Hi, I'd like us to build a portable CNC plasma cutter for small steel fabricators, the ones who still cut brackets and flanges by hand because a full table won't fit in the shop. It stands on the floor beside the plate, or on the plate itself, and covers 1,200 x 1,500 mm. Its arm draws back when a plate is loaded. Drawn back, arm, torch and hoses may reach no more than 350 mm out from the edge of the machine's own rail. Two people carry it, so keep it under 65 kg. We'd sell about 300 a year at a middle price.

It carries our 80 A machine torch: 28 mm barrel, 315 mm long, 0.6 kg, with a 10 mm lead. Allow 3 kg for other torches with their leads. It must not tip with the arm right out and 3 kg on it, with half as much again in hand. It has to travel at 50 mm/s, smoothly and without play, and the torch needs at least 80 mm of height travel. It should find the plate by touch, pressing with no more than 20 N with our torch so thin sheet stays put, then hold its height over warped plate. The plasma source is separate and gives us arc voltage divided by 50. Supply is 220 V, 50 Hz, 180 W at most. The emergency stop must kill motion and arc, and nothing may restart until someone resets it. Expect slag, grinding dust and heat.

We have a general machine and fabrication shop with welding, turning, milling, a laser, a press brake and a paint line. Suppliers nearby do castings, extrusions, mouldings, gears, springs, circuit boards and plating.

---

**What the brief turns into**

The worst case is the arm right out with 3 kg added at the tip. I budget 22 kg for the base, 20 for the carriage, 7 for the boom and 4 for lifter and torch: 53 kg. For loads I put 7 kg at the lifter.

**Design decisions**

1. **The whole boom slides through the carriage.** A telescopic arm needs a second guided joint out over the plate. There, 0.1 mm of play across a 200 mm overlap becomes 0.3 mm at a point 600 mm further out. One 1,570 mm boom runs between rollers that stay in the carriage. Right out, its tail still passes the inner rollers by 16 mm. The price is about 1.2 m of tail behind the base when drawn in.

2. **An extruded aluminium base, 200 x 70 x 2,000.** A steel box of that outline with 4 mm walls weighs 33 kg (2,096 mm² x 2 m). With 31 kg for carriage, boom and lifter, that leaves 1 kg for rack, shafts and feet. The extrusion also gives shaft grooves, rack channels and nut slots without machining. The 390 mm carriage and 1,500 mm stroke fit its length.

3. **Swinging outriggers.** On its feet alone the machine tips about a line at most 146 mm from its centre: 122 N m over, 60 N m back. Levelling screws 353 mm out on the outriggers move that line to 481 mm. Boom and lifter then tip with 9.81 x (7 x 0.178 + 7 x 0.931) = 76 N m, against 42 x 9.81 x 0.481 = 198 N m. That is a factor of 2.6, with both outriggers square in their detents. The far knob then also clears the torch arm's path by 77 mm. Left folded in, or with their screws off the floor, they let the machine tip as the boom runs out, so a switch at each outrigger must keep the drives' relays open until its arm is square; how its wire gets from base to carriage has to be worked out. A yellow plate on top of the boom warns of what the switches can't prevent: raised screws, and a boom pulled out by hand. It reads "Tips over! Both outriggers square and their screws on the floor before the boom comes out." With the boom drawn in, it lies 16 mm outside the housing's left side, in the operator's view. A warning holds nothing back, so both dangers stay open: a switch that feels each screw's load, and a latch on the boom, have to be worked out.

4. **Grooved rollers on hardened 10 mm shafts, on both axes.** Recirculating ball rails need clean wipers, and slag is everywhere here. Each axis has four sealed 30 mm rollers, with eccentric pins to take out play. Right out, boom and lifter turn the carriage with 142 N m. Over shafts 196 mm apart and two rollers a side that is 362 N, and weight adds about 105 N: some 470 N on one roller, along its axle. The groove's 40° flanks add about 560 N across it. That goes to the roller supplier for checking.

5. **Rack and pinion with a sprung mesh.** A belt would lie open to hot slag. The pinion has 20 teeth of module 1, so one turn is 62.8 mm and 58.4 mm/s needs 56 rpm.
   - *Need on Y:* 34 kg at 1 m/s² takes 34 N. I allow 15 N for rolling.
   - *Given:* half of the stepper's 1.9 N m on a 10 mm radius is 95 N. X moves only 14 kg with the same drive.
   - *Mesh:* the motor plate's pivot lies on the pitch line, so driving force can't lever the pinion out. The spring's 30 N acts at 103 mm and the pinion at 45 mm, giving 69 N into mesh. At a 20° tooth angle that holds about 190 N. On X the motor's 12 N of weight pulls the other way, leaving about 155 N.

6. **A lead screw lifter with a floating head.** A Tr12 x 3 screw turned at 500 rpm gives 25 mm/s. At one-third efficiency, 0.3 N m gives about 200 N, far more than a 3 kg torch needs, so motor current is too coarse a touch signal. Sensing through the nozzle would bring arc potential into the control cable. Instead motor, screw and torch, about 1.6 kg, rest on the lifter's top plate. When the nozzle lands they rise and open a switch, so the plate feels about 16 N, plus friction in the guides and the lead's push. The nut sits inside the push tube and the coupling enters the tube, so a body 132 mm high gives 100 mm of stroke.

7. **The carriage frame is three 10 mm aluminium plates**, doweled and screwed. A casting would need a pattern and still need the roller holes machined. At 300 a year, laser-cut plates with reamed holes need only drilling jigs.

8. **A 2 mm sheet steel housing with a sloped console.** End walls follow the base's outline 3 mm away and push slag off it. A separate shield stands 12 mm off the torch side. The fan draws air in away from the torch. Carrying off 75 W at an 11 K rise takes 20 m³/h; the fan is rated at 38.

**Power, stop and leads**

- The 24 V load is about 5.2 A, or 125 W. At 85% efficiency that is 147 W from the mains.
- Two relays in series feed drives and height controller and hold themselves in through the stop button, which also feeds the arc-start relay. Once dropped, they return only when the release switch is pushed to reset.
- The control cable runs from the socket plate in a free loop to the boom's tail, then inside the boom to the lifter.
- The torch lead has its own chamber above it. At the tip it hangs in a loop that takes up the lift.
- A separate wire earths boom and lifter.

**How the pieces are made**

- *Base, boom, feet, outrigger brackets:* own extrusions, sawn and drilled or milled. The shafts' grooves are open at the side; shafts are laid in and the lips rolled down.
- *Racks:* bright C45 bar, drilled, then toothed along the whole length.
- *Stops:* sawn from the racks' bar size.
- *Pinions:* turned, hobbed, induction hardened, bore ground last.
- *Roller pins, plate pivots, coupling:* turned from free-cutting bar. The pins and pivots keep the bar's hexagon for the spanner.
- *Chassis, bulkhead, deck:* laser-cut; holes for pins and dowels machined in one set-up.
- *Housing:* laser-cut, and folded where a piece has lips or bends; the hood's sides are welded on, then powder coated.
- *Outriggers:* square tube with turned sleeve and boss, welded, then reamed, with bearing faces masked from paint.
- *Lifter:* milled plates, ground rods and a ground tube.
- *Bought:* steppers, drivers, controller with screen and USB, height controller, 24 V supply, gear motor, screw and nut, rollers, bearings, switches, sockets, warning plate, torch.

**Putting it together, and getting back in**

1. Roll the shafts into base and boom; slide in the slot nuts, then fit racks and feet, and glue the warning plate to the boom.
2. Fit pins, rollers, motor plates and electrics to the carriage plates and join them.
3. Run the carriage onto the base. Put in the Y motor, whose pinion passes through its plate into mesh; then stops, end plates and outriggers.
4. Feed in the boom, fit the X motor and stops, set and lock the eccentrics, then close the rear cover.
5. Fit console, apron, boom cover, visor and heat shield.
6. Draw the leads through the boom and fit its caps.
7. Build the lifter, set the touch switch's striker half a turn past the click, and bolt the lifter on with two M6.
8. Clamp the torch, plug in, and test limits, earths and stop circuit.

The rear cover carries no wiring: taking off its four screws opens the way to the boom's eccentrics and the rear one on Y. The front one on Y is reached with the apron off.

**Against the brief**

| Target | Verdict |
|---|---|
| 1,200 x 1,500 mm | not shown: the stops stand at the field's ends, with nothing to spare for tolerances, and must move outward |
| On the floor or on the plate | met: the nozzle reaches from 21 mm below the feet to 79 mm above. Feet and screws need 1.96 x 0.63 m of plate |
| Drawn back, within 350 mm of the rail's edge | to be tested: about 290 mm at the lead's loop with the torch at mid-height; a stiff lead may bulge further when it rises. On the other side the tail stands over 1.2 m out: I have to ask the buyer whether the limit holds there too |
| Under 65 kg | to be tested: 53 kg budgeted, about 56 kg as drawn |
| 50 mm/s | met: 58 mm/s |
| Smooth, without play | to be tested; play can be adjusted out |
| 3 kg without tipping, factor 1.5 | missed until switches and latch hold the boom back: with the outriggers folded in or their screws raised, the machine tips. With both square and their screws on the floor the factor is 2.6 outward, about 2.3 on the tail side with our torch and the masses as drawn |
| 80 mm of height travel | met: 79 mm above the floor that the machine stands on and 21 mm below it make 100 mm. Clamped 10 mm higher, the torch has 79 + 10 = 89 mm above the floor, with 11 mm left below it for touching thin sheet |
| Touch with 20 N | to be tested: 16 N of weight with our torch, with friction and the lead's push on top; about 40 N with a 3 kg one |
| Height held over warped plate | to be tested |
| 220 V, 180 W | met: 147 W |
| Stop and reset | to be tested on the finished circuit; the arc hangs on one relay, which first needs a second in series |
| Slag, grinding dust and heat | not shown: the vents are open to dust and need filters. The fan's 38 m³/h is for free air, so its flow through them has to be measured |
| Middle price | not costed: parts and work must be priced before release |

**Weak spots I accept**

- The boom droops. With I about 260,000 mm⁴, 69 N at 1,302 mm gives 2.8 mm. Its own weight and the bend between the rollers add about 1.7 mm. The height control takes that up, but not the tilt. With our torch that is about 3 mrad, which moves a nozzle 277 mm below the boom's middle by some 0.8 mm at full reach.
- If the boom is driven into something at the stepper's 170 N peak, the X pinion can skip.
- The torch has no sideways breakaway.
- X and Y have no home switches or encoders: the operator sets zero on the plate, and lost steps go unseen.

I haven't yet put the outrigger switches, the screws' load switches or the latch into the model that follows. Without them I won't release it.

design.py (build123d, millimetres) builds the pieces and their assembly, and ends with product, the parts list, where each made piece names the folder of its shop programs. Its other words: bodies: what moves as one, the first standing still; joins: how the copies of a body hold; joints: a tree, each at 0 in the pose drawn; stops: copies that meet at the end of a range; couples: gears, screws, belts and cables; followers: pushed along until they touch; springs: their two ends; cables: drawn only; order: each copy with the way it comes from, and how far; show: about six seconds of the product at work; yearly: how many are made in a year; spec: the ratings, loads, sizes and flows of such a product; drives: what moves each axis; tools: tool points with their payload; unit: two parts of one bought reducer or screw. Part 1 of 4:

FILE: design.py
"""Portable CNC plasma cutter with a retractable boom; it cuts 1200 x 1500 mm."""
import math

from build123d import *


BOTH = (-1, 1)
UP = (Align.CENTER, Align.CENTER, Align.MIN)
DOWN = (Align.CENTER, Align.CENTER, Align.MAX)
CLEAR = {3: 3.4, 4: 4.5, 5: 5.5, 6: 6.6, 8: 8.4}  # clearance holes
PITCH = {1.6: 0.35, 3: 0.5, 4: 0.7, 5: 0.8, 6: 1, 8: 1.25}
TAP_DEPTH = {1.6: 5.5, 3: 7, 4: 10, 5: 12, 6: 12}  # full thread in a blind hole; the drill goes three pitches further
LEAD_IN = 0.4
SINK = {3: 6.9, 4: 9.2, 6: 13.7}  # countersinks for ISO 10642
DOWEL_D, DOWEL_L, DOWEL_DEPTH, DOWEL_PRESS = 5, 16, 10, 4.98
DECK_DOWEL_SLIP, WALL_DOWEL_SLIP = 5.02, 5.07  # the bulkhead's dowels stand far apart, and need more room


def grid(half_x, half_y, x=0, y=0):
    return [(x + i * half_x, y + j * half_y) for i in BOTH for j in BOTH]


# Base beam; heights from its underside
BASE_L, BASE_W, BASE_H, BASE_LIFT, BASE_WALL = 2000, 200, 70, 2, 3.5
RAIL_X, CROWN_X, CROWN_EDGE, CHANNEL_Z = 82, 47, 61, 50
ARCH_X, ARCH_Z = 60, 27
BASE_RIB = ((14, 28), (26, 66))
SHAFT_D, SHAFT_L, SHAFT_X, SHAFT_Z = 10, BASE_L - 1, 98, 60
GROOVE_OPEN, GROOVE_LIP = 10.2, (0.5, 1.5)  # as extruded, a shaft's groove is a U with a ridge on each lip; the ridges are rolled down on the shaft
SIDE_SLOT, SIDE_SLOT_Z = (6.2, 3, 12, 9.2), 17  # opening, lip, width, depth: profile slot 6
RACK_SLOT = (5.2, 1.8, 9, 6.3)  # profile slot 5
BASE_PORTS = [(-87, 62), (87, 62), (-88, 6), (88, 6), (0, 34)]
END_T = 3

# Racks and pinions: module 1, 20 degrees
MODULE, PRESSURE, BACKLASH = 1, 20, 0.06
BASE_RACK_TEETH, BOOM_RACK_TEETH, RACK_H, RACK_W, RACK_EDGE, RACK_PITCH = 612, 408, 12, 15, 5, 135
BASE_RACK_HOLES = [RACK_PITCH * k for k in range(-7, 8)]
BOOM_RACK_HOLES = [RACK_PITCH * (k + 0.5) for k in range(-5, 5)]
PINION_TEETH, PINION_W, PINION_HUB_D, PINION_HUB, PINION_BORE, PINION_GRUB, PINION_OUT = 20, 14, 17, 9, 8.02, 5, 4.5
PINION_R = PINION_TEETH * MODULE / 2
STOP_L, PAD_D, PAD_T = 24, 10, 3

# Feet and outriggers
FOOT_L, FOOT_W, FOOT_H, FOOT_TOE, FOOT_WALL, FOOT_POCKET, FOOT_R = 46, 46, 26, 8, 6, 28, 5.5
FOOT_HOLE, FOOT_HOLE_X, FOOT_Y = 9, 30, 958
BRACKET_T, BRACKET_W, BRACKET_L, BRACKET_LUG, BRACKET_FORK, BRACKET_PIVOT, BRACKET_SCREW = 8, 74, 40, 5.5, 28, 28, 27
ARM_SIDE, ARM_WALL, ARM_R, ARM_REACH, ARM_END, ARM_Z = 25, 2, 2.5, 353, 14, 32.5
ARM_ANGLES = (17, 0)  # inward, near and far; square, in its detent, the far one keeps its knob 77 beyond the torch arm's path
ARM_SWING = (-92.5, 92.3)  # from square to the base: outward, inward
BOSS_D, BOSS_L, BOSS_PLAY, WELD_CHAMFER = 14, 26, 0.25, 1.25
SLEEVE_D, SLEEVE_BORE, SLEEVE_L, FLANGE_D, FLANGE_T, WAVE_GAP = 16, 10, ARM_SIDE + 0.3, 30, 3, 0.7  # the bore takes an ISO 7379 shoulder screw
DETENT_R, DETENT_HOLE, DETENT_BALL, DETENT_STROKE = 11.5, 3, 3.5, 1
DETENT_DROP = (DETENT_BALL - math.sqrt(DETENT_BALL ** 2 - DETENT_HOLE ** 2)) / 2
FORK_GAP = FLANGE_T + SLEEVE_L + WAVE_GAP
FORK_H = FORK_GAP + 2 * BRACKET_LUG
FORK_Z = ARM_Z + ARM_SIDE / 2 + FLANGE_T - FORK_GAP / 2
KNOB_STUD = 75  # it reaches the floor

# Track rollers SG25 and their pins
WHEEL_D, WHEEL_W, WHEEL_BORE, WHEEL_RING, WHEEL_OFF = 30, 14, 8, 14, 18
WHEEL_ARC, WHEEL_CONTACT = 5.3, 40  # the groove is a gothic arch: both flanks bear on the shaft
PIN_AF, PIN_COLLAR, PIN_SHOULDER_D, PIN_SHOULDER, PIN_D, PIN_JOURNAL, PIN_THROW = 13, 12, 11, 1, 7.98, 13.7, 0.6
PIN_SEAT, PIN_SHANK, PIN_RELIEF, PIN_RELIEF_D, PIN_STUD, THREAD_START = 8, 8, 3, 6.2, 22, 0.8

# Swinging motor plate: x along the rack, y toward it, z along the motor's shaft
NEMA_SIDE, NEMA_L, NEMA_PILOT, NEMA_FLANGE, NEMA_HOLES = 56.4, 76, 38.1, 5, grid(23.57, 23.57)  # NEMA 23
SWING_T, SWING_SIDE, SWING_ARM, SWING_ENDS, SWING_PLAY = 4.8, 60, 24, (-57, 68), 0.05
SWING_PIVOTS = [(-45, PINION_R), (45, 0)]  # the first lies on the pitch line, so the driving force can't lever the pinion out
SWING_ANGLE, SWING_MESH, SWING_SPARE = 3, 0.2, 1.2  # degrees: out of mesh; in until both flanks bear; what the slot leaves for tolerance and wear
SWING_BORE, SWING_SLOT = NEMA_PILOT + 0.3, 8.6
PIVOT_D, PIVOT_BORE, PIVOT_L, PIVOT_HEAD, PIVOT_STUD, PIVOT_RELIEF, PIVOT_RELIEF_D = 7.94, 8, SWING_T + 2 * SWING_PLAY, 4, 10, 2, 4.5
SPRING_X, SPRING_D, SPRING_WIRE, SPRING_L, SPRING_FREE, SPRING_COILS = 58, 10, 1.2, 26, 35, 9
TONGUE_W, TONGUE_L, SEAT_T, SEAT_W, SEAT_H, SEAT_PITCH = 5, 7, 5, 38, 14, 26
SEAT_Y = -SWING_ARM / 2 - SPRING_L
SEAT_HOLES = [(SPRING_X + s * SEAT_PITCH / 2, SEAT_Y - SEAT_H / 2) for s in BOTH]
MOTOR_WINDOW = (62, 66)

# Carriage frame; y from the carriage's middle, z from the floor
Y_STROKE, CARRIAGE_Y = 1500, -38
CASE_W, CASE_L, CASE_LOW, CASE_FRONT, CASE_TOP, SHEET, SLOPE = 270, 390, 62, 195, 325, 2, 32
PLATE_T, FRAME_W, FRAME_FRONT, FRAME_REAR = 10, CASE_W - 2 * SHEET - 0.8, SHEET + 2 - CASE_L / 2, CASE_L / 2
CHASSIS_Z = BASE_LIFT + SHAFT_Z + WHEEL_W / 2 + PIN_COLLAR
FLOOR_Z = CHASSIS_Z + PLATE_T
Y_PINS = grid(SHAFT_X + WHEEL_OFF, 174)
WALL_Y = 94  # the bulkhead's rear face
WALL_MID = WALL_Y - PLATE_T / 2
WALL_SCREWS, WALL_DOWELS = (-123, -110, 110, 123), (-92, 92)  # the screws' heads stay beside the base, where a key reaches them
CABLE_HOLES, CABLE_HOLE_D, CABLE_RECESS_D, GROMMET_WEB = [(-66, 110), (0, 110)], 20, 27, 1.5
DECK_SCREWS, DECK_DOWELS, DECK_NOTCH = (-124, -94, 62, 124), (48, 94), (-84, 38, 11)
POST_D, POSTS = 16, [(-65, 178), (65, 178)]
EARTH_AT = (-36, 150)
DOG_X, DOG_Y, DOG_H = -72, 160, 26  # under the chassis; they meet the stops in the left channel
DOGS = [(DOG_X, s * DOG_Y) for s in BOTH]

# Boom; its section about its middle
X_STROKE, BOOM_OUT, BOOM_X, BOOM_Y, BOOM_Z = 1200, 569, 28, 144, 280  # drawn right in, the lifter stays 25 from the heat shield, clear of fingers
BOOM_L, BOOM_D, BOOM_H, BOOM_SHAFT_L, BOOM_SHAFT_Y, BOOM_SHAFT_Z = 1570, 36, 50, 1498, 16, -17
BOOM_ROOM = [(4.5, -16.7), (11, -9), (11, 13), (8, 16), (8, 21)]
BOOM_WEB_Z, BOOM_WEB = 6.5, 2  # the torch lead has a chamber of its own, above bolts and control cable
BOOM_PORTS = [(-13.5, 20.5), (13.5, 20.5), (0, -20.8)]
SEAT_DEPTH, BOOM_SCREW_Z, BOOM_RACK_X = 1, 3, -23
CAP_T, GLAND_D, LEAD_GLAND_D, GLAND_PITCH, CONTROL_Z, TORCH_LEAD_Z = 8, 12, 16, 1.5, -7.5, 14
BOOM_EARTH_X = -750
WARNING_X, WARNING, WARNING_T = 330, (120, 28), 0.5  # drawn right in, the plate lies just outside the housing
DECK_Z = BOOM_Z + BOOM_SHAFT_Z - WHEEL_W / 2 - PIN_COLLAR
X_PINS = [(x, BOOM_Y + s * (BOOM_SHAFT_Y + WHEEL_OFF)) for s in (1, -1) for x in (-110, 110)]
STOP_POST_Y, STOP_POST_H = 174, 46
BOOM_STOPS = [BOOM_OUT - X_STROKE / 2 - BOOM_X + s * (X_STROKE / 2 + RACK_H / 2 + PAD_T + STOP_L / 2) for s in BOTH]
POST_L = DECK_Z - PLATE_T - FLOOR_Z

# Housing
RIDGE_Y = (CASE_TOP - CASE_FRONT) / math.tan(math.radians(SLOPE)) - CASE_L / 2
SEAM_Y, SEAM, NOTCH_Y, COVER_LIP, SKIRT_GAP, COVER_HOLE = 80, 1, 108, 15, 3, 5
VENTS, VENT_AT, VENT_SIZE, VENT_PITCH = (2, 6), (20, 220), (30, 4), (38, 9)
REAR_VENT_Z, REAR_TOP, REAR_COVER_X = 190, CASE_TOP - COVER_LIP - 8, 88  # the slit under the boom cover's lip is too narrow for a finger
APRON_TOP, RECESS, RECESS_Z, RECESS_LAP = 130, (198, 28), 157, 6
SIDE_SCREWS = [(y, CHASSIS_Z + PLATE_T / 2) for y in (-150, 60)]
REAR_SCREWS = [(140, CHASSIS_Z + PLATE_T / 2), (WALL_MID, 120), (WALL_MID, 300)]
REAR_COVER_SCREWS = [(s * REAR_COVER_X, z) for z in (CHASSIS_Z + PLATE_T / 2, DECK_Z - PLATE_T / 2) for s in BOTH]
FRONT_SCREWS, TOP_SCREWS = [(-77, 118), (77, 118)], (-100, 0, 100)
SHIELD_GAP, SHIELD_LOW, SHIELD_TOP, SHIELD_SCREWS = 12, 68, 304, grid(98, 37, -38, 143)
SHIELD_PADS, SHIELD_PAD = [(178, 150), (60, 280)], (20, 10)  # they catch the shield when a hand pushes on it
CLINCH_HOLE = {3: 4.2, 4: 5.4}
SOCKET_Y, SOCKET_Z, SOCKET_PLATE, SOCKET_WINDOW, SOCKET_SCREWS = 146, 168, (76, 146), (54, 134), grid(33, 60)
INLET_AT, INLET_CUT = (0, 8), (27.5, 47.5)  # IEC 60320 C14 with switch and fuse
GX_AT, GX_HOLE = [(0, -29), (-15, -55), (15, -55)], 16.2  # GX16 with 5, 4 and 2 pins: boom, plasma signals, divided arc voltage
TOGGLE_AT, TOGGLE_HOLE, LAMP_AT, LAMP_HOLE = (0, 44), 6.2, (0, 58), 8.2
EARTH_STUD_AT, BOND_STUD_AT = (19, 56), (-23, -27)  # inward to the inlet, outward to the boom

# Console; y up the slope from the ridge
PANEL_W, PANEL_H, PANEL_T, PANEL_Y = 254, 222, 3, -125
PANEL_SCREWS, PANEL_WINDOW, PANEL_WINDOW_Y = grid(110, 106, 0, PANEL_Y), (228, 186), -117
SCREEN_AT, SCREEN, SCREEN_FRAME = (-37, -82), (118, 88), (142, 108)
ESTOP_AT, ESTOP_HOLE, USB_AT = (80, -118), 16.2, (80, -78)
KEY_ROWS, KEY_PITCH, KEY_X, WIDE_KEYS_X = (-158, -174, -190), 14, -40, (-96, 16)
ARROW_KEYS = [(48, -174), (64, -158), (64, -190), (80, -174)]
SIDE_KEYS = [(98, -158), (98, -190)]
BAR_L, BAR_W, BAR_H, BAR_Y, BAR_AXIS, BAR_SCREWS = 166, 10, 12, -7, 8, (-60, 60)
VISOR_T, VISOR_W, VISOR_L, VISOR_RIM, VISOR_ROOT, VISOR_OPEN, VISOR_HOLE = 1, 169, 138, 8, 12, 8, 4.3
GRIP_W, GRIP_Y, GRIP_H = 40, 143, 23  # the grip that the open visor lies on

# Electrics
TRAY_W, TRAY_STEP, TRAY_END = 204, (22, -38), 30
TRAY_SCREWS = [(-92, -170), (92, -170), (92, -50), (-92, 22)]
SUPPLY_AT = (0, -135)
SUPPLY_HOLES = grid(58.5, 38.5)
DRIVERS_AT, DRIVER_PITCH = [(-41, -58), (-41, -8)], 112
DRIVER_SCREWS = [(x + s * DRIVER_PITCH / 2, y) for x, y in DRIVERS_AT for s in BOTH]
THC_AT, THC_HOLES = (-44, 170), grid(66.5, 35)
BOARD_T, BOARD_HOLE, STANDOFF, TERMINAL_Z = 1.6, 3.2, 8, 7
RELAY_AT, RELAY_SIZE, RELAY_HOLES = (83, 174), (92, 104), grid(41, 47)
RELAY_PLUGS = {"supply": (22, -43), "plasma": (-20, -43), "y drive": (-32, -2), "x drive": (-32, 12), "height": (-32, 26), "control": (-18, 43), "fan": (3, 43), "stop": (20, 43),
               "panel": (-28, -24)}
FAN_AT, FAN_SIDE, FAN_T, FAN_FLANGE, FAN_BORE, FAN_HUB, FAN_STRUT, FAN_HOLES = (90, 276), 60, 25, 4, 57, 31, 3, grid(25, 25)
FAN_SLOTS, FAN_SLOT_W = {-19: 42, 0: 56, 19: 42}, 11  # x: length

# Lifter; from the screw's axis on the top plate
Z_STROKE, LIFT_DOWN, LIFT_MARGIN = 100, 53, 2
LIFT_W, LIFT_FRONT, LIFT_BACK, LIFT_PLATE, LIFT_SHEET, LIFT_OVERHANG = 75, 24, 24, 8, 1, 5
SLIDER_T, SLIDER_R, SLIDER_END_R, ROD_D, ROD_X, ROD_SEAT_D = 12, 17, 9.5, 8, 24, 7.97
ROD_BUSH_D, ROD_BUSH_L, ROD_BUSH_SEAT, ROD_RECESS_D = 15, 17, 15.03, 16  # linear ball bushes LM8S
ROD_RECESS = (ROD_BUSH_L - SLIDER_T) / 2
LIFT_H = 2 * LIFT_PLATE + SLIDER_T + Z_STROKE + 2 * LIFT_MARGIN
LIFT_PLATE_W = LIFT_W - 2 * LIFT_SHEET - 0.6
LIFT_X = (BOOM_L - LIFT_W) / 2 + LIFT_OVERHANG
LIFT_BOLTS, LIFT_BOLT_Z, LIFT_SCREWS, LIFT_COVER_Y = (-27, 23), 1, (-17, 17), 9  # the bolts pass under the boom's web, and are tightened to 5 N m
GEAR_PILOT, GEAR_PILOT_L, GEAR_BORE, GEAR_RECESS, GEAR_HOLES, GEAR_MOTOR_L, GEAR_OUTLET = 22, 2, 22.1, 2.3, grid(9.9, 9.9), 72, 63

# Floating head: motor, screw and torch lie on the top plate by their 16 N of weight, and lift off it when the nozzle lands
HEAD_W, HEAD_FRONT, HEAD_T, HEAD_R, HEAD_EAR, HEAD_FILLET, HEAD_GUIDE, FLOAT = 37, 19, 10, 6, 13, 3, 8.1, 5
HEAD_CLEAR, HEAD_SCREW_SEAT, HEAD_SCREW_DEPTH, HEAD_WASHER_T = 20, 10.5, 3, 0.8
BEARING_BORE, BEARING_D, BEARING_W, BEARING_RING, BEARING_SHOULDER = 12, 21, 5, 14.9, 19.2  # 6801
BEARING_SEAT, BEARING_JOURNAL = 21.01, 12.01  # the inner ring is pressed on; the outer slips in, and four washers hold it to the shoulder
CLIP_GROOVE_D, CLIP_GROOVE_W = 11.5, 1.1  # DIN 471
STRIKER_AT, STRIKER_L, TOUCH_PRESS = (-11.5, 20.5), 30, 9  # it holds the touch switch's lever down by so many degrees
STRIKER_OUT = 4.5  # it is set half a turn past the switch's click and locked by its nut
ROD_L = LIFT_H + HEAD_T + FLOAT

# Inside the lifter
LIFT_SOCKET_AT, LIFT_SOCKET_PITCH, LIFT_PLUG_OUTLET = (27, -15), 1, (28, 0, 17)
MOTOR_LEAD_AT, MOTOR_LEAD_D, MOTOR_LEAD_RECESS = (26.5, 17), 6, 10
TUBE_D, TUBE_BORE, TUBE_L, TUBE_END_D, TUBE_PRESS_D, TUBE_SEAT, TUBE_BUSH_D, TUBE_BUSH_BORE, TUBE_BUSH_L = 24.98, 16, 146, 23.96, 24.04, 24, 28, 25.01, 10
TUBE_BUSH_FREE = 28.05  # the wrapped bush as sold; it closes to its bore in the seat
TUBE_FLAT, TUBE_FLAT_W, TRIP_HOLE = 0.8, 10, 5.1  # they clock the arm on the tube, and the tube in the slider
NUT_D, NUT_SEAT, NUT_L, NUT_DEPTH, LEAD_D, LEAD, LEAD_L, LEAD_JOURNAL = 18, 18.03, 16, 34, 12, 3, 140, 11  # Tr12 x 3
NUT_SPOT_D, NUT_SPOT = 4.1, 1  # the torch hangs on two set screws that enter the nut
CORE_PLUG_D, CORE_PLUG_T, CORE_PLUG_SEAT, CORE_PLUG_SPREAD = 18, 1.6, 2, 0.09  # DIN 470, struck flat; it keeps dross from the lead screw
COUPLING_D, COUPLING_L, COUPLING_JOURNAL, COUPLING_SHOULDER_D, COUPLING_SHOULDER, COUPLING_GRUB = 16, 22, 7.5, 14.5, 1, -5  # from the bearing's underside
CROSS_PIN_D, CROSS_PIN_Z = 3, -17
SWITCH_X, SWITCH_Z, SWITCH_PITCH, SWITCH_TAGS, SWITCH_T, SWITCH_HINGE = 16, 19.5, 6.5, 5.08, 5.8, (-5.4, 5.3)
LEVER_ROLLER, LEVER_ROLLER_R, LEVER_FREE, LEVER_TRAVEL = (10.8, 3.4), 2.4, 12.5, 10.5
TORCH_D, TORCH_L, TORCH_Y, TORCH_BELOW, TORCH_TURN = 28, 315, 76, 70, 44
TORCH_OUTLET, TORCH_OUTLET_L, TORCH_OUTLET_DIP = 305, 32, 40
TORCH_ARM_T, TORCH_ARM_W, TORCH_EYE_R, ARM_FILLET = 16, 20, 19, 6
CLAMP_BORE, CLAMP_SLIT, CLAMP_EAR, CLAMP_SCREW = TORCH_D + 0.1, 2, 31, 24

# Where the units stand
BASE = Pos(0, 0, BASE_LIFT)
CARRIAGE = Pos(0, CARRIAGE_Y, 0)
CONSOLE = Pos(0, RIDGE_Y, CASE_TOP) * Rot(SLOPE, 0, 0)
SOCKETS = Location(Plane((-CASE_W / 2, SOCKET_Y, SOCKET_Z), (0, -1, 0), (-1, 0, 0)))
Y_DRIVE = Location(Plane((RAIL_X - RACK_H + MODULE - PINION_R, 0, CHASSIS_Z), (0, 1, 0), (0, 0, -1)))
X_DRIVE = Location(Plane((0, WALL_Y, BOOM_Z + BOOM_SCREW_Z + RACK_EDGE - RACK_H + MODULE - PINION_R), (-1, 0, 0), (0, 1, 0)))
BOOM = CARRIAGE * Pos(BOOM_X, BOOM_Y, BOOM_Z)
LIFTER = BOOM * Pos(LIFT_X, -BOOM_D / 2 - PLATE_T - LIFT_BACK, BOOM_H / 2)
SLIDE = LIFTER * Pos(0, 0, -LIFT_PLATE - LIFT_MARGIN - LIFT_DOWN)
TORCH = SLIDE * Pos(0, -TORCH_Y, -TUBE_L - TORCH_BELOW) * Rot(0, 0, TORCH_TURN)


# Blind tapped holes in edges and ends: thread, mouth, the way out of the hole
BASE_TAPS = [(5, (x, s * BASE_L / 2, z), (0, s, 0)) for s in BOTH for x, z in BASE_PORTS]
BOOM_TAPS = [(4, (s * BOOM_L / 2, y, z), (s, 0, 0)) for s in BOTH for y, z in BOOM_PORTS]
REAR_TAPS = [(4, (x, FRAME_REAR, z), (0, 1, 0)) for x, z in REAR_COVER_SCREWS]
CHASSIS_TAPS = [(4, (s * FRAME_W / 2, y, z), (s, 0, 0)) for s in BOTH for y, z in SIDE_SCREWS + REAR_SCREWS[:1]] + REAR_TAPS[:2]
WALL_TAPS = ([(5, (x, WALL_MID, FLOOR_Z), (0, 0, -1)) for x in WALL_SCREWS] + [(4, (x, WALL_MID, CASE_TOP - SHEET), (0, 0, 1)) for x in TOP_SCREWS]
             + [(4, (s * FRAME_W / 2, y, z), (s, 0, 0)) for s in BOTH for y, z in REAR_SCREWS[1:]])
DECK_TAPS = [(5, (x, WALL_Y, DECK_Z - PLATE_T / 2), (0, -1, 0)) for x in DECK_SCREWS] + REAR_TAPS[2:]
BAR_TAPS = [(3, (s * BAR_L / 2, 0, BAR_AXIS), (s, 0, 0)) for s in BOTH] + [(3, (x, 0, 0), (0, 0, -1)) for x in BAR_SCREWS]
LIFT_TAPS = ([(3, (x, LIFT_BACK, -LIFT_PLATE / 2), (0, 1, 0)) for x in LIFT_SCREWS]
             + [(3, (s * LIFT_PLATE_W / 2, LIFT_COVER_Y, -LIFT_PLATE / 2), (s, 0, 0)) for s in BOTH])
WALL_DOWEL_HOLES = [(WALL_DOWEL_SLIP, (x, WALL_MID, FLOOR_Z), (0, 0, -1)) for x in WALL_DOWELS]
DECK_DOWEL_HOLES = [(DECK_DOWEL_SLIP, (x, WALL_Y, DECK_Z - PLATE_T / 2), (0, -1, 0)) for x in DECK_DOWELS]


def facing(at, way, x=None):
    """A place whose z points that way."""
    return Location(Plane(origin=at, x_dir=x, z_dir=way))


def mirrored(half):
    return half + [(-x, y) for x, y in reversed(half) if x]


def blind(taps, dowels=()):
    """The room of blind tapped holes and dowel holes."""
    with BuildPart() as room:
        for d, at, way in taps:
            with Locations(facing(at, way)):
                Cylinder(d / 2, TAP_DEPTH[d], align=DOWN)
                Cylinder((d - PITCH[d]) / 2, TAP_DEPTH[d] + 3 * PITCH[d], align=DOWN)
        for d, at, way in dowels:
            with Locations(facing(at, way)):
                Cylinder(d / 2, DOWEL_DEPTH, align=DOWN)
    return room.part


def folded(points, t):
    """The section of a sheet that lies to the left of the points; its inner radii are t."""
    outer = [Vector(*p) for p in points]
    lefts = [Vector(a.Y - b.Y, b.X - a.X).normalized() for a, b in zip(outer, outer[1:])]
    inner = [p + (a + b) * (t / (1 + a.dot(b))) for p, a, b in zip(outer, lefts[:1] + lefts, lefts + lefts[-1:])]
    with BuildSketch() as section:
        Polygon(*outer, *reversed(inner), align=None)
        for corners, radius in ((inner, t), (outer, 2 * t)):
            fillet([v for v in section.vertices() if any((Vector(v) - p).length < 0.01 for p in corners[1:-1])], radius)
    return section.sketch


# ---------------------------------------------------------------- base

def base_outline():
    """Two rails, two channels and a crown, over an arch."""
    right = [(ARCH_X, ARCH_Z), (RAIL_X, 0), (BASE_W / 2, 0), (BASE_W / 2, BASE_H), (RAIL_X, BASE_H), (RAIL_X, CHANNEL_Z), (CROWN_X, CHANNEL_Z), (CROWN_X, CROWN_EDGE)]
    with BuildSketch() as outline:
        with BuildLine():
            Polyline(*[(-x, z) for x, z in reversed(right)], *right)
            ThreePointArc((CROWN_X, CROWN_EDGE), (0, BASE_H), (-CROWN_X, CROWN_EDGE))
        make_face()
        fillet([v for v in outline.vertices() if abs(v.Y - CHANNEL_Z) > 1], 1.5)
    return outline.sketch


def base_section():
    w = BASE_WALL
    slots = [(Location((s * BASE_W / 2, SIDE_SLOT_Z), -90 * s), SIDE_SLOT) for s in BOTH] + [(Location((s * (RAIL_X - RACK_EDGE), CHANNEL_Z)), RACK_SLOT) for s in BOTH]
    right = [(ARCH_X + w / 2, ARCH_Z + w), (RAIL_X - w, 3 * w), (BASE_W / 2 - w, 3 * w), (BASE_W / 2 - w, CHANNEL_Z - w), (CROWN_X - w, CHANNEL_Z - w), (CROWN_X - w, CROWN_EDGE - w + 1)]
    with BuildSketch() as voids:
        with BuildLine():
            Polyline(*[(-x, z) for x, z in reversed(right)], *right)
            ThreePointArc(right[-1], (0, BASE_H - w), (-right[-1][0], right[-1][1]))
        make_face()
        for place, (_, _, wide, deep) in slots:
            with Locations(place):
                Rectangle(wide + 2 * w, 2 * (deep + w), mode=Mode.SUBTRACT)
        for s in BOTH:
            (x0, z0), (x1, z1) = [(s * x, z) for x, z in BASE_RIB]
            Polygon((x0 - w / 2, z0), (x0 + w / 2, z0), (x1 + w / 2, z1), (x1 - w / 2, z1), align=None, mode=Mode.SUBTRACT)
            with Locations((s * (CROWN_X - w / 2), CHANNEL_Z)):
                Rectangle(w, BASE_H, mode=Mode.SUBTRACT)
        with Locations(BASE_PORTS[-1]):
            Rectangle(11, 11, mode=Mode.SUBTRACT)
        fillet(voids.vertices(), 1.2)
    with BuildSketch() as section:
        add(base_outline())
        add(voids.sketch, mode=Mode.SUBTRACT)
        for place, (mouth, lip, wide, deep) in slots:
            with Locations(place):
                Rectangle(mouth, 2 * deep, mode=Mode.SUBTRACT)
                with Locations((0, -(lip + deep) / 2)):
                    RectangleRounded(wide, deep - lip, 0.4, mode=Mode.SUBTRACT)
        with Locations(*[(s * SHAFT_X, SHAFT_Z) for s in BOTH]):
            Circle(SHAFT_D / 2, mode=Mode.SUBTRACT)
    return section.sketch


def as_extruded(section, shaft, face):
    """A beam's section before the lips are rolled: the shafts, at plus and minus shaft[0], go in from the sides."""
    with BuildSketch() as opened:
        add(section)
        for s in BOTH:
            with Locations((s * (shaft[0] - SHAFT_D / 2 + GROOVE_OPEN), shaft[1])):
                SlotOverall(2 * GROOVE_OPEN, GROOVE_OPEN, mode=Mode.SUBTRACT)
            with Locations((s * face, shaft[1])), GridLocations(0, GROOVE_OPEN + GROOVE_LIP[1], 1, 2):
                Rectangle(2 * GROOVE_LIP[0], GROOVE_LIP[1])
    return opened.sketch


def base_beam(section):
    with BuildPart() as beam:
        extrude(Plane.XZ.offset(-BASE_L / 2) * section, BASE_L, dir=(0, -1, 0))
        add(blind(BASE_TAPS), mode=Mode.SUBTRACT)
    return beam.part


def make_base_beam():
    return base_beam(base_section())


def make_end_plate():
    with BuildPart() as plate:
        with BuildSketch():
            add(base_outline())
            with Locations(*BASE_PORTS):
                Circle(CLEAR[5] / 2, mode=Mode.SUBTRACT)
        extrude(amount=END_T, dir=(0, 0, 1))
    return plate.part


def rod(d, length, edge=0):
    with BuildPart() as bar:
        Cylinder(d / 2, length, align=UP)
        if edge:
            chamfer(bar.edges().filter_by(GeomType.CIRCLE), edge)
    return bar.part


def make_base_shaft():
    return rod(SHAFT_D, SHAFT_L, LEAD_IN)


def rack(count, holes):
    """Along x, its back on y = 0, its teeth toward +y."""
    pitch, slope = math.pi * MODULE, math.tan(math.radians(PRESSURE))
    half, line, end = pitch / 4 + BACKLASH / 2, RACK_H - MODULE, count * pitch / 2
    root, tip = half - 1.25 * MODULE * slope, half + MODULE * slope
    tooth = [(root, line - 1.25 * MODULE), (tip, RACK_H), (pitch - tip, RACK_H), (pitch - root, line - 1.25 * MODULE)]
    teeth = [(end - k * pitch - x, y) for k in range(count) for x, y in tooth]
    with BuildPart() as bar:
        with BuildSketch():
            Polygon((-end, 0), (end, 0), (end, tooth[0][1]), *teeth, (-end, tooth[0][1]), align=None)
            with Locations(*[(x, RACK_EDGE) for x in holes]):
                Circle(CLEAR[4] / 2, mode=Mode.SUBTRACT)
        extrude(amount=RACK_W)
    return bar.part


def make_base_rack():
    return rack(BASE_RACK_TEETH, BASE_RACK_HOLES)


def make_boom_rack():
    return rack(BOOM_RACK_TEETH, BOOM_RACK_HOLES)


def make_travel_stop():
    with BuildPart() as stop:
        Box(STOP_L, RACK_H, RACK_W, align=(Align.CENTER, Align.MIN, Align.MIN))
        with Locations((0, RACK_EDGE, RACK_W)):
            Hole(CLEAR[4] / 2)
    return stop.part


def foot_section():
    with BuildSketch() as wedge:
        Polygon((0, 0), (FOOT_L, 0), (FOOT_L, FOOT_TOE), (FOOT_WALL, FOOT_H), (0, FOOT_H), align=None)
        fillet(wedge.vertices(), 1)
    return wedge.sketch


def make_foot():
    with BuildPart() as foot:
        extrude(Plane.XZ * foot_section(), FOOT_W / 2, both=True)
        with BuildSketch(Plane.XY.offset(FOOT_WALL)):
            with Locations((FOOT_WALL + FOOT_L, 0)):
                RectangleRounded(2 * FOOT_L, FOOT_POCKET, FOOT_R)
        extrude(amount=FOOT_H, mode=Mode.SUBTRACT)
        with Locations((FOOT_HOLE_X, 0, FOOT_WALL)):
            Hole(FOOT_HOLE / 2)  # for an M8 bolt into a table
        with Locations(facing((0, 0, BASE_LIFT + SIDE_SLOT_Z), (1, 0, 0))):
            Hole(CLEAR[6] / 2)
    return foot.part


def bracket_section():
    with BuildSketch() as tee:
        Rectangle(BRACKET_T, BRACKET_W, align=(Align.MIN, Align.CENTER))
        Rectangle(BRACKET_L, BRACKET_FORK, align=(Align.MIN, Align.CENTER))
        fillet(tee.vertices().group_by(Axis.X)[-1], 10)
        fillet([v for v in tee.vertices() if abs(v.X - BRACKET_T) < 0.01], 3)
    return tee.sketch


def make_outrigger_bracket():
    """At full reach it takes about 100 N m from its outrigger."""
    with BuildPart() as bracket:
        extrude(Plane.XY.offset(FORK_Z) * bracket_section(), FORK_H / 2, both=True)
        with Locations((BRACKET_T, 0, FORK_Z)):
            Box(BRACKET_L, BRACKET_W, FORK_GAP, align=(Align.MIN, Align.CENTER, Align.CENTER), mode=Mode.SUBTRACT)
        with Locations(*[facing((0, s * BRACKET_SCREW, BASE_LIFT + SIDE_SLOT_Z), (1, 0, 0)) for s in BOTH]):
            Hole(CLEAR[6] / 2)
        with Locations(facing((BRACKET_PIVOT, 0, FORK_Z - FORK_H / 2), (0, 0, -1))):
            CounterSinkHole(SLEEVE_BORE / 2, SLEEVE_BORE / 2 + LEAD_IN, counter_sink_angle=90)
        with Locations((BRACKET_PIVOT - DETENT_R, 0, FORK_Z)):
            Cylinder(3, FORK_H, align=UP, mode=Mode.SUBTRACT)  # M6 for the ball plunger
    return bracket.part


def make_outrigger_tube():
    with BuildPart() as tube:
        with BuildSketch(Plane.YZ.offset(-ARM_END)):
            RectangleRounded(ARM_SIDE, ARM_SIDE, ARM_R)
            RectangleRounded(ARM_SIDE - 2 * ARM_WALL, ARM_SIDE - 2 * ARM_WALL, ARM_R - ARM_WALL, mode=Mode.SUBTRACT)
        extrude(amount=ARM_REACH + 2 * ARM_END)
        for x, d in ((0, SLEEVE_D + BOSS_PLAY), (ARM_REACH, BOSS_D + BOSS_PLAY)):
            with Locations(*[facing((x, 0, s * ARM_SIDE / 2), (0, 0, s)) for s in BOTH]):
                CounterSinkHole(d / 2, d / 2 + WELD_CHAMFER, counter_sink_angle=90)  # the welds fill these chamfers and are dressed flush
    return tube.part


def make_outrigger_cap():
    with BuildPart() as cap:
        with BuildSketch():
            RectangleRounded(ARM_SIDE - 1, ARM_SIDE - 1, ARM_R)
        extrude(amount=SHEET)
    return cap.part


def sleeve(outer, inner, length, edge=0):
    with BuildPart() as ring:
        Cylinder(outer / 2, length, align=UP)
        Hole(inner / 2)
        if edge:
            chamfer(ring.edges().filter_by(GeomType.CIRCLE), edge)
    return ring.part


def make_pivot_sleeve():
    """Its flange lies on the tube, on z = 0, and bears on the bracket's upper lug."""
    with BuildPart() as pivot:
        Cylinder(SLEEVE_D / 2, SLEEVE_L, align=DOWN)
        Cylinder(FLANGE_D / 2, FLANGE_T, align=UP)
        Hole(SLEEVE_BORE / 2)
        rims = pivot.edges().filter_by(GeomType.CIRCLE).group_by(Axis.Z)
        chamfer(rims[0] + rims[-1], LEAD_IN)
        with Locations((-DETENT_R, 0, FLANGE_T)):
            Hole(DETENT_HOLE / 2)
    return pivot.part


def make_threaded_boss():  # M8
    return sleeve(BOSS_D, 8, BOSS_L, LEAD_IN)


# ---------------------------------------------------------------- guides and drives, alike on both axes

def wheel_pin(throw):
    """The hexagon bears on z = 0, with the M8 stud below and the roller's journal above."""
    with BuildPart() as pin:
        with BuildSketch():
            RegularPolygon(PIN_AF / 2, 6, major_radius=False)
        extrude(amount=PIN_COLLAR - PIN_SHOULDER)
        Cylinder(PIN_D / 2, PIN_SHANK, align=DOWN)
        Cylinder(PIN_RELIEF_D / 2, PIN_STUD, align=DOWN)
        with Locations((0, 0, -PIN_STUD)):
            Cylinder(4, PIN_STUD - PIN_SHANK - PIN_RELIEF, align=UP)
        chamfer(pin.edges().sort_by(Axis.Z)[0], THREAD_START)
        with Locations((throw, 0, PIN_COLLAR)):
            Cylinder(PIN_SHOULDER_D / 2, PIN_SHOULDER, align=DOWN)
            Cylinder(PIN_D / 2, PIN_JOURNAL, align=UP)
        chamfer(pin.edges().sort_by(Axis.Z)[-1], LEAD_IN)
        add(blind([(4, (throw, 0, PIN_COLLAR + PIN_JOURNAL), (0, 0, 1))]), mode=Mode.SUBTRACT)
    return pin.part


def make_fixed_pin():
    return wheel_pin(0)


def make_eccentric_pin():
    return wheel_pin(PIN_THROW)


def make_motor_plate():
    pivot, keeper = [Vector(*at) for at in SWING_PIVOTS]
    start, end = [pivot + (keeper - pivot).rotate(Axis.Z, angle) for angle in (-SWING_SPARE, SWING_ANGLE)]
    with BuildPart() as plate:
        with BuildSketch() as outline:
            Rectangle(SWING_SIDE, SWING_SIDE)
            for reach, (_, y) in zip(SWING_ENDS, SWING_PIVOTS):
                with Locations((reach / 2, y)):
                    Rectangle(abs(reach), SWING_ARM)
            fillet(outline.vertices(), 3)
            with Locations((SPRING_X, -SWING_ARM / 2)):
                RectangleRounded(TONGUE_W, 2 * TONGUE_L, 1.5)
            Circle(SWING_BORE / 2, mode=Mode.SUBTRACT)
            with Locations(facing((start + end) / 2, (0, 0, 1), end - start)):
                SlotOverall(PIVOT_D + (end - start).length, SWING_SLOT, mode=Mode.SUBTRACT)
        extrude(amount=SWING_T)
        with Locations(pivot):
            Hole(PIVOT_BORE / 2)
        with Locations(*NEMA_HOLES):
            Hole(2)
    return plate.part


def make_spring_seat():
    with BuildPart() as seat:
        with BuildSketch():
            RectangleRounded(SEAT_W, SEAT_H, 3, align=(Align.CENTER, Align.MAX))
            RectangleRounded(TONGUE_W, 2 * TONGUE_L, 1.5)
        extrude(amount=SEAT_T)
        with Locations(*[(x - SPRING_X, y - SEAT_Y) for x, y in SEAT_HOLES]):
            Hole(2)
    return seat.part


def make_mesh_spring():
    return sleeve(SPRING_D, SPRING_D - 2 * SPRING_WIRE, SPRING_L)


def make_plate_pivot():
    """An M6 shoulder bolt; the shoulder seats on z = 0."""
    with BuildPart() as pivot:
        with BuildSketch(Plane.XY.offset(PIVOT_L)):
            RegularPolygon(PIN_AF / 2, 6, major_radius=False)
        extrude(amount=PIVOT_HEAD)
        Cylinder(PIVOT_D / 2, PIVOT_L, align=UP)
        Cylinder(PIVOT_RELIEF_D / 2, PIVOT_RELIEF, align=DOWN)
        with Locations((0, 0, -PIVOT_STUD)):
            Cylinder(3, PIVOT_STUD - PIVOT_RELIEF, align=UP)
        chamfer(pivot.edges().sort_by(Axis.Z)[0], THREAD_START)
    return pivot.part


def make_pinion():
    """The hub from z = 0, then the teeth; a tooth and the set screw point to +y."""
    angle = math.radians(PRESSURE)
    base, root, tip = PINION_R * math.cos(angle), PINION_R - 1.25 * MODULE, PINION_R + MODULE

    def flank(r, side):
        roll = math.acos(min(base / r, 1))
        half = (math.pi * MODULE / 2 - BACKLASH) / (2 * PINION_R) + math.tan(angle) - angle - math.tan(roll) + roll
        return side * r * math.sin(half), r * math.cos(half)

    with BuildSketch() as tooth:
        with BuildLine():
            for s in BOTH:
                ThreePointArc(flank(base, s), flank(PINION_R, s), flank(tip, s))
            Line(flank(tip, 1), flank(tip, -1))
            Polyline(flank(base, -1), flank(root - 1, -1), flank(root - 1, 1), flank(base, 1))
        make_face()
    with BuildPart() as pinion:
        with BuildSketch(Plane.XY.offset(PINION_HUB)):
            Circle(root)
            with PolarLocations(0, PINION_TEETH):
                add(tooth.sketch)
        extrude(amount=PINION_W)
        Cylinder(PINION_HUB_D / 2, PINION_HUB, align=UP)
        Hole(PINION_BORE / 2)
        chamfer(pinion.edges().group_by(Axis.Z)[0], LEAD_IN)
        with Locations(facing((0, 0, PINION_GRUB), (0, 1, 0))):
            Cylinder(2, PINION_HUB_D / 2, align=UP, mode=Mode.SUBTRACT)
    return pinion.part


def drive_cutouts():
    """What a drive needs in the plate that carries it."""
    with BuildSketch() as cuts:
        RectangleRounded(*MOTOR_WINDOW, 5)
        with Locations((SPRING_X, SEAT_Y + (SPRING_L - TONGUE_L) / 2)):
            RectangleRounded(SPRING_D + 1, SPRING_L + TONGUE_L + 6, 3)
        with Locations(*SWING_PIVOTS):
            Circle(3)
        with Locations(*SEAT_HOLES):
            Circle(CLEAR[4] / 2)
    return cuts.sketch


# ---------------------------------------------------------------- carriage frame, in the carriage's coordinates

def make_chassis():
    with BuildPart() as chassis:
        with BuildSketch(Plane.XY.offset(CHASSIS_Z)):
            with Locations((0, FRAME_FRONT)):
                RectangleRounded(FRAME_W, FRAME_REAR - FRAME_FRONT, 5, align=(Align.CENTER, Align.MIN))
            for d, places in ((PIN_SEAT, Y_PINS), (CLEAR[5], [(x, WALL_MID) for x in WALL_SCREWS]), (DOWEL_PRESS, [(x, WALL_MID) for x in WALL_DOWELS]),
                              (CLEAR[6], POSTS), (4, TRAY_SCREWS + [EARTH_AT]), (3, DRIVER_SCREWS)):
                with Locations(*places):
                    Circle(d / 2, mode=Mode.SUBTRACT)
            with Locations(SUPPLY_AT), Locations(*SUPPLY_HOLES):
                Circle(6, mode=Mode.SUBTRACT)  # room for screw heads under the tray
        extrude(amount=PLATE_T)
        extrude(Y_DRIVE * drive_cutouts(), -PLATE_T, mode=Mode.SUBTRACT)
        with Locations(*[(x, y, FLOOR_Z) for x, y in DOGS]):
            CounterSinkHole(CLEAR[6] / 2, SINK[6] / 2, counter_sink_angle=90)
        add(blind(CHASSIS_TAPS), mode=Mode.SUBTRACT)
    return chassis.part


def make_bulkhead():
    deck = DECK_Z - PLATE_T / 2
    with BuildPart() as wall:
        with BuildSketch(Plane.XZ.offset(-WALL_Y)):
            with Locations((0, FLOOR_Z)):
                RectangleRounded(FRAME_W, CASE_TOP - SHEET - FLOOR_Z, 2, align=(Align.CENTER, Align.MIN))
            for d, at, places in ((CLEAR[5], (0, deck), [(x, 0) for x in DECK_SCREWS]), (DOWEL_PRESS, (0, deck), [(x, 0) for x in DECK_DOWELS]),
                                  (CABLE_HOLE_D, (0, 0), CABLE_HOLES), (4, THC_AT, THC_HOLES), (3, RELAY_AT, RELAY_HOLES), (4, FAN_AT, FAN_HOLES)):
                with Locations(at), Locations(*places):
                    Circle(d / 2, mode=Mode.SUBTRACT)
            for x, length in FAN_SLOTS.items():
                with Locations((FAN_AT[0] + x, FAN_AT[1])):
                    SlotOverall(length, FAN_SLOT_W, rotation=90, mode=Mode.SUBTRACT)  # the fan blows into the boom's passage
        extrude(amount=PLATE_T)
        extrude(X_DRIVE * drive_cutouts(), -PLATE_T, mode=Mode.SUBTRACT)
        with Locations(*[facing((x, WALL_Y - PLATE_T, z), (0, -1, 0)) for x, z in CABLE_HOLES]):
            Hole(CABLE_RECESS_D / 2, PLATE_T - GROMMET_WEB)
        add(blind(WALL_TAPS, WALL_DOWEL_HOLES), mode=Mode.SUBTRACT)
    return wall.part


def make_deck():
    left, right, deep = DECK_NOTCH
    with BuildPart() as deck:
        with BuildSketch(Plane.XY.offset(DECK_Z)) as outline:
            with Locations((0, WALL_Y)):
                Rectangle(FRAME_W, FRAME_REAR - WALL_Y, align=(Align.CENTER, Align.MIN))
            fillet(outline.vertices().group_by(Axis.Y)[-1], 5)
            with Locations(((left + right) / 2, WALL_Y)):
                RectangleRounded(right - left, 2 * deep, 5, mode=Mode.SUBTRACT)  # the boom's motor plate swings here
            for d, places in ((PIN_SEAT, X_PINS), (CLEAR[6], POSTS + [(0, STOP_POST_Y)])):
                with Locations(*places):
                    Circle(d / 2, mode=Mode.SUBTRACT)
        extrude(amount=-PLATE_T)
        add(blind(DECK_TAPS, DECK_DOWEL_HOLES), mode=Mode.SUBTRACT)
    return deck.part


def make_deck_post():
    with BuildPart() as post:
        Cylinder(POST_D / 2, POST_L, align=UP)
        chamfer(post.edges().filter_by(GeomType.CIRCLE), LEAD_IN)
        add(blind([(6, (0, 0, 0), (0, 0, -1)), (6, (0, 0, POST_L), (0, 0, 1))]), mode=Mode.SUBTRACT)
    return post.part


def striker(height):
    with BuildPart() as post:
        Box(RACK_H, RACK_W, height, align=UP)
        add(blind([(6, (0, 0, 0), (0, 0, -1))]), mode=Mode.SUBTRACT)
    return post.part


def make_stop_post():
    return striker(STOP_POST_H)


def make_stop_dog():
    return striker(DOG_H)


def make_tray():
    front = SHEET - CASE_L / 2
    with BuildPart() as tray:
        extrude(Plane.YZ * folded([(front, APRON_TOP), (front, FLOOR_Z), (TRAY_END, FLOOR_Z)], SHEET), TRAY_W / 2, both=True)
        with BuildSketch(Plane.XY.offset(FLOOR_Z)):
            with Locations(TRAY_STEP):
                RectangleRounded(TRAY_W, TRAY_W, 4, align=(Align.MIN, Align.MIN))  # clears the carriage's motor
            with Locations(*TRAY_SCREWS):
                Circle(CLEAR[4] / 2)
            with Locations(SUPPLY_AT), Locations(*SUPPLY_HOLES):
                Circle(CLEAR[3] / 2)
            with Locations(*DRIVER_SCREWS):
                Circle(CLEAR[3] / 2)
        extrude(amount=SHEET, mode=Mode.SUBTRACT)
        with Locations(*[facing((x, front, z), (0, -1, 0)) for x, z in FRONT_SCREWS]):
            Hole(CLINCH_HOLE[4] / 2, SHEET)
    return tray.part


def board(size, holes):
    with BuildPart() as card:
        with BuildSketch():
            Rectangle(*size)
            with Locations(*holes):
                Circle(BOARD_HOLE / 2, mode=Mode.SUBTRACT)
        extrude(amount=BOARD_T)
    return card.part


def make_relay_board():
    return board(RELAY_SIZE, RELAY_HOLES)


# ---------------------------------------------------------------- housing

def skirt_cut():
    """What the end walls leave free round the base; a tab runs in each channel, clear of rack and stops."""
    g, wall = SKIRT_GAP, RAIL_X - RACK_H - SKIRT_GAP
    top, tab, edge, side, crown = BASE_LIFT + BASE_H + g, BASE_LIFT + CHANNEL_Z + g, BASE_LIFT + CROWN_EDGE + g, SHAFT_X + SHAFT_D / 2 + g, CROWN_X + g
    with BuildSketch() as cut:
        with BuildLine():
            for s in BOTH:
                Polyline(*[(s * x, z) for x, z in ((0, 0), (CASE_W, 0), (CASE_W, CASE_LOW), (side, CASE_LOW), (side, top), (wall, top), (wall, tab), (crown, tab), (crown, edge))])
            ThreePointArc((crown, edge), (0, top), (-crown, edge))
        make_face()
        fillet([v for v in cut.vertices() if v.Y > 1], 1.5)
    return cut.sketch


def vents():
    with BuildSketch() as slots:
        with GridLocations(*VENT_PITCH, *VENTS):
            SlotOverall(*VENT_SIZE)
    return slots.sketch


def make_hood():
    front = -CASE_L / 2
    with BuildPart() as hood:
        extrude(Plane.YZ * folded([(SEAM_Y, CASE_TOP), (RIDGE_Y, CASE_TOP), (front, CASE_FRONT), (front, APRON_TOP + SEAM)], SHEET), CASE_W / 2 - SHEET, both=True)
        with BuildSketch(Plane.XZ.offset(-front)):
            with Locations((0, RECESS_Z)):
                RectangleRounded(*RECESS, 2)
        extrude(amount=-SHEET, mode=Mode.SUBTRACT)
        with BuildSketch(Plane(CONSOLE)):
            with Locations((0, PANEL_WINDOW_Y)):
                RectangleRounded(*PANEL_WINDOW, 3)
            with Locations(*PANEL_SCREWS):
                Circle(CLINCH_HOLE[3] / 2)
            with Locations(*[(SCREEN_AT[0] + x, BAR_Y) for x in BAR_SCREWS]):
                Circle(CLEAR[3] / 2)
        extrude(amount=-SHEET, mode=Mode.SUBTRACT)
    return hood.part


def make_recess_plate():
    with BuildPart() as plate:
        with BuildSketch():
            RectangleRounded(*[size + 2 * RECESS_LAP for size in RECESS], 2)
        extrude(amount=SHEET)
    return plate.part


def make_apron():
    with BuildPart() as apron:
        with BuildSketch():
            with Locations((0, CHANNEL_Z)):
                Rectangle(CASE_W - 2 * SHEET - SEAM, APRON_TOP - CHANNEL_Z, align=(Align.CENTER, Align.MIN))
            add(skirt_cut(), mode=Mode.SUBTRACT)
            with Locations(*FRONT_SCREWS):
                Circle(COVER_HOLE / 2, mode=Mode.SUBTRACT)
        extrude(amount=SHEET)
    return apron.part


def side_outline():
    with BuildSketch() as side:
        Polygon((-CASE_L / 2, CASE_LOW), (SEAM_Y, CASE_LOW), (SEAM_Y, CASE_TOP), (RIDGE_Y, CASE_TOP), (-CASE_L / 2, CASE_FRONT), align=None)
        fillet([v for v in side.vertices() if v.X < SEAM_Y - 1 and v.Y > CASE_LOW + 1], 2 * SHEET)
        with Locations(*SIDE_SCREWS):
            Circle(COVER_HOLE / 2, mode=Mode.SUBTRACT)
    return side.sketch


def make_left_side():
    with BuildPart() as side:
        with BuildSketch():
            add(side_outline())
            with Locations(VENT_AT):
                add(vents(), mode=Mode.SUBTRACT)
        extrude(amount=SHEET)
    return side.part


def make_right_side():
    with BuildPart() as side:
        with BuildSketch():
            add(side_outline())
            with Locations(*SHIELD_SCREWS):
                Circle(CLINCH_HOLE[4] / 2, mode=Mode.SUBTRACT)
        extrude(amount=SHEET)
    return side.part


def make_heat_shield():
    end = CASE_L / 2
    knee = (SHIELD_TOP - CASE_FRONT) / math.tan(math.radians(SLOPE)) - end
    with BuildPart() as shield:
        with BuildSketch() as outline:
            Polygon((-end, SHIELD_LOW), (end, SHIELD_LOW), (end, DECK_Z), (NOTCH_Y, DECK_Z), (NOTCH_Y, SHIELD_TOP), (knee, SHIELD_TOP), (-end, CASE_FRONT), align=None)
            fillet(outline.vertices(), 3)
            with Locations(*SHIELD_SCREWS):
                Circle(CLEAR[4] / 2, mode=Mode.SUBTRACT)
        extrude(amount=SHEET)
    return shield.part


def rear_side_outline():
    with BuildSketch() as side:
        Polygon((SEAM_Y + SEAM, CASE_LOW), (FRAME_REAR, CASE_LOW), (FRAME_REAR, CASE_TOP - SHEET - SEAM), (SEAM_Y + SEAM, CASE_TOP - SHEET - SEAM), align=None)
        with Locations((NOTCH_Y, DECK_Z)):
            RectangleRounded(CASE_L, CASE_L, 3, align=(Align.MIN, Align.MIN), mode=Mode.SUBTRACT)  # the boom passes here
        with Locations(*REAR_SCREWS):
            Circle(COVER_HOLE / 2, mode=Mode.SUBTRACT)
    return side.sketch

def make_left_rear_side():
    with BuildPart() as side:
        with BuildSketch():
            add(rear_side_outline())
            with Locations((SOCKET_Y, SOCKET_Z)):
                RectangleRounded(*SOCKET_WINDOW, 3, mode=Mode.SUBTRACT)
                with Locations(*SOCKET_SCREWS):
                    Circle(CLINCH_HOLE[3] / 2, mode=Mode.SUBTRACT)
        extrude(amount=SHEET)
    return side.part


def make_right_rear_side():
    with BuildPart() as side:
        extrude(rear_side_outline(), SHEET, dir=(0, 0, 1))
    return side.part


def make_rear_cover():
    """It guards the boom's rollers and stops; it carries no wiring, and comes off for setting the eccentric pins."""
    with BuildPart() as cover:
        with BuildSketch():
            with Locations((0, CHANNEL_Z)):
                RectangleRounded(CASE_W, REAR_TOP - CHANNEL_Z, 3, align=(Align.CENTER, Align.MIN))
            add(skirt_cut(), mode=Mode.SUBTRACT)
            with Locations((0, REAR_VENT_Z)):
                add(vents(), mode=Mode.SUBTRACT)
            with Locations(*REAR_COVER_SCREWS):
                Circle(COVER_HOLE / 2, mode=Mode.SUBTRACT)
        extrude(amount=SHEET)
    return cover.part


def make_boom_cover():
    with BuildPart() as cover:
        extrude(Plane.YZ * folded([(FRAME_REAR + SHEET, CASE_TOP - COVER_LIP), (FRAME_REAR + SHEET, CASE_TOP), (SEAM_Y + SEAM, CASE_TOP)], SHEET), CASE_W / 2, both=True)
        with Locations(*[(x, WALL_MID, CASE_TOP) for x in TOP_SCREWS]):
            Hole(COVER_HOLE / 2)
    return cover.part


def make_socket_plate():
    with BuildPart() as plate:
        with BuildSketch():
            RectangleRounded(*SOCKET_PLATE, 3)
            with Locations(INLET_AT):
                Rectangle(*INLET_CUT, mode=Mode.SUBTRACT)
            for d, places in ((GX_HOLE, GX_AT), (TOGGLE_HOLE, [TOGGLE_AT]), (LAMP_HOLE, [LAMP_AT]), (4, [EARTH_STUD_AT, BOND_STUD_AT]), (CLEAR[3], SOCKET_SCREWS)):
                with Locations(*places):
                    Circle(d / 2, mode=Mode.SUBTRACT)
        extrude(amount=SHEET)
    return plate.part


def make_hinge_bar():
    with BuildPart() as bar:
        Box(BAR_L, BAR_W, BAR_H, align=UP)
        add(blind(BAR_TAPS), mode=Mode.SUBTRACT)
    return bar.part


def make_visor():
    """A shallow tray that closes over the screen; it turns about x."""
    half, rim = VISOR_W / 2, VISOR_RIM / 2
    with BuildPart() as visor:
        extrude(Plane.XZ.offset(-VISOR_ROOT) * folded([(-half, rim), (-half, -rim), (half, -rim), (half, rim)], VISOR_T), VISOR_L - VISOR_ROOT, dir=(0, 1, 0))
        extrude(Plane.YZ * folded([(GRIP_Y, -GRIP_H), (GRIP_Y, VISOR_T - rim), (VISOR_L, VISOR_T - rim)], VISOR_T), GRIP_W / 2, both=True)
        with BuildSketch(Plane.YZ.offset(-half), Plane.YZ.offset(half - VISOR_T)):
            Circle(rim)
            with Locations((0, rim)):
                Rectangle(VISOR_ROOT, VISOR_RIM - 2.5 * VISOR_T, align=(Align.MIN, Align.MAX))
            Circle(VISOR_HOLE / 2, mode=Mode.SUBTRACT)
        extrude(amount=VISOR_T)
    return visor.part


# ---------------------------------------------------------------- boom

def boom_section():
    with BuildSketch() as room:
        Polygon(*mirrored(BOOM_ROOM), align=None)
        with Locations((0, BOOM_WEB_Z)):
            Rectangle(BOOM_D, BOOM_WEB, mode=Mode.SUBTRACT)
        fillet(room.vertices(), 2)
    with BuildSketch() as section:
        RectangleRounded(BOOM_D, BOOM_H, 1.5)
        add(room.sketch, mode=Mode.SUBTRACT)
        with Locations(*[(s * BOOM_SHAFT_Y, BOOM_SHAFT_Z) for s in BOTH]):
            Circle(SHAFT_D / 2, mode=Mode.SUBTRACT)
        with Locations(*[(s * BOOM_D / 2, BOOM_SCREW_Z + RACK_EDGE) for s in BOTH]):
            Rectangle(2 * SEAT_DEPTH, RACK_H + 0.5, align=(Align.CENTER, Align.MAX), mode=Mode.SUBTRACT)  # seats of racks and stops
    return section.sketch
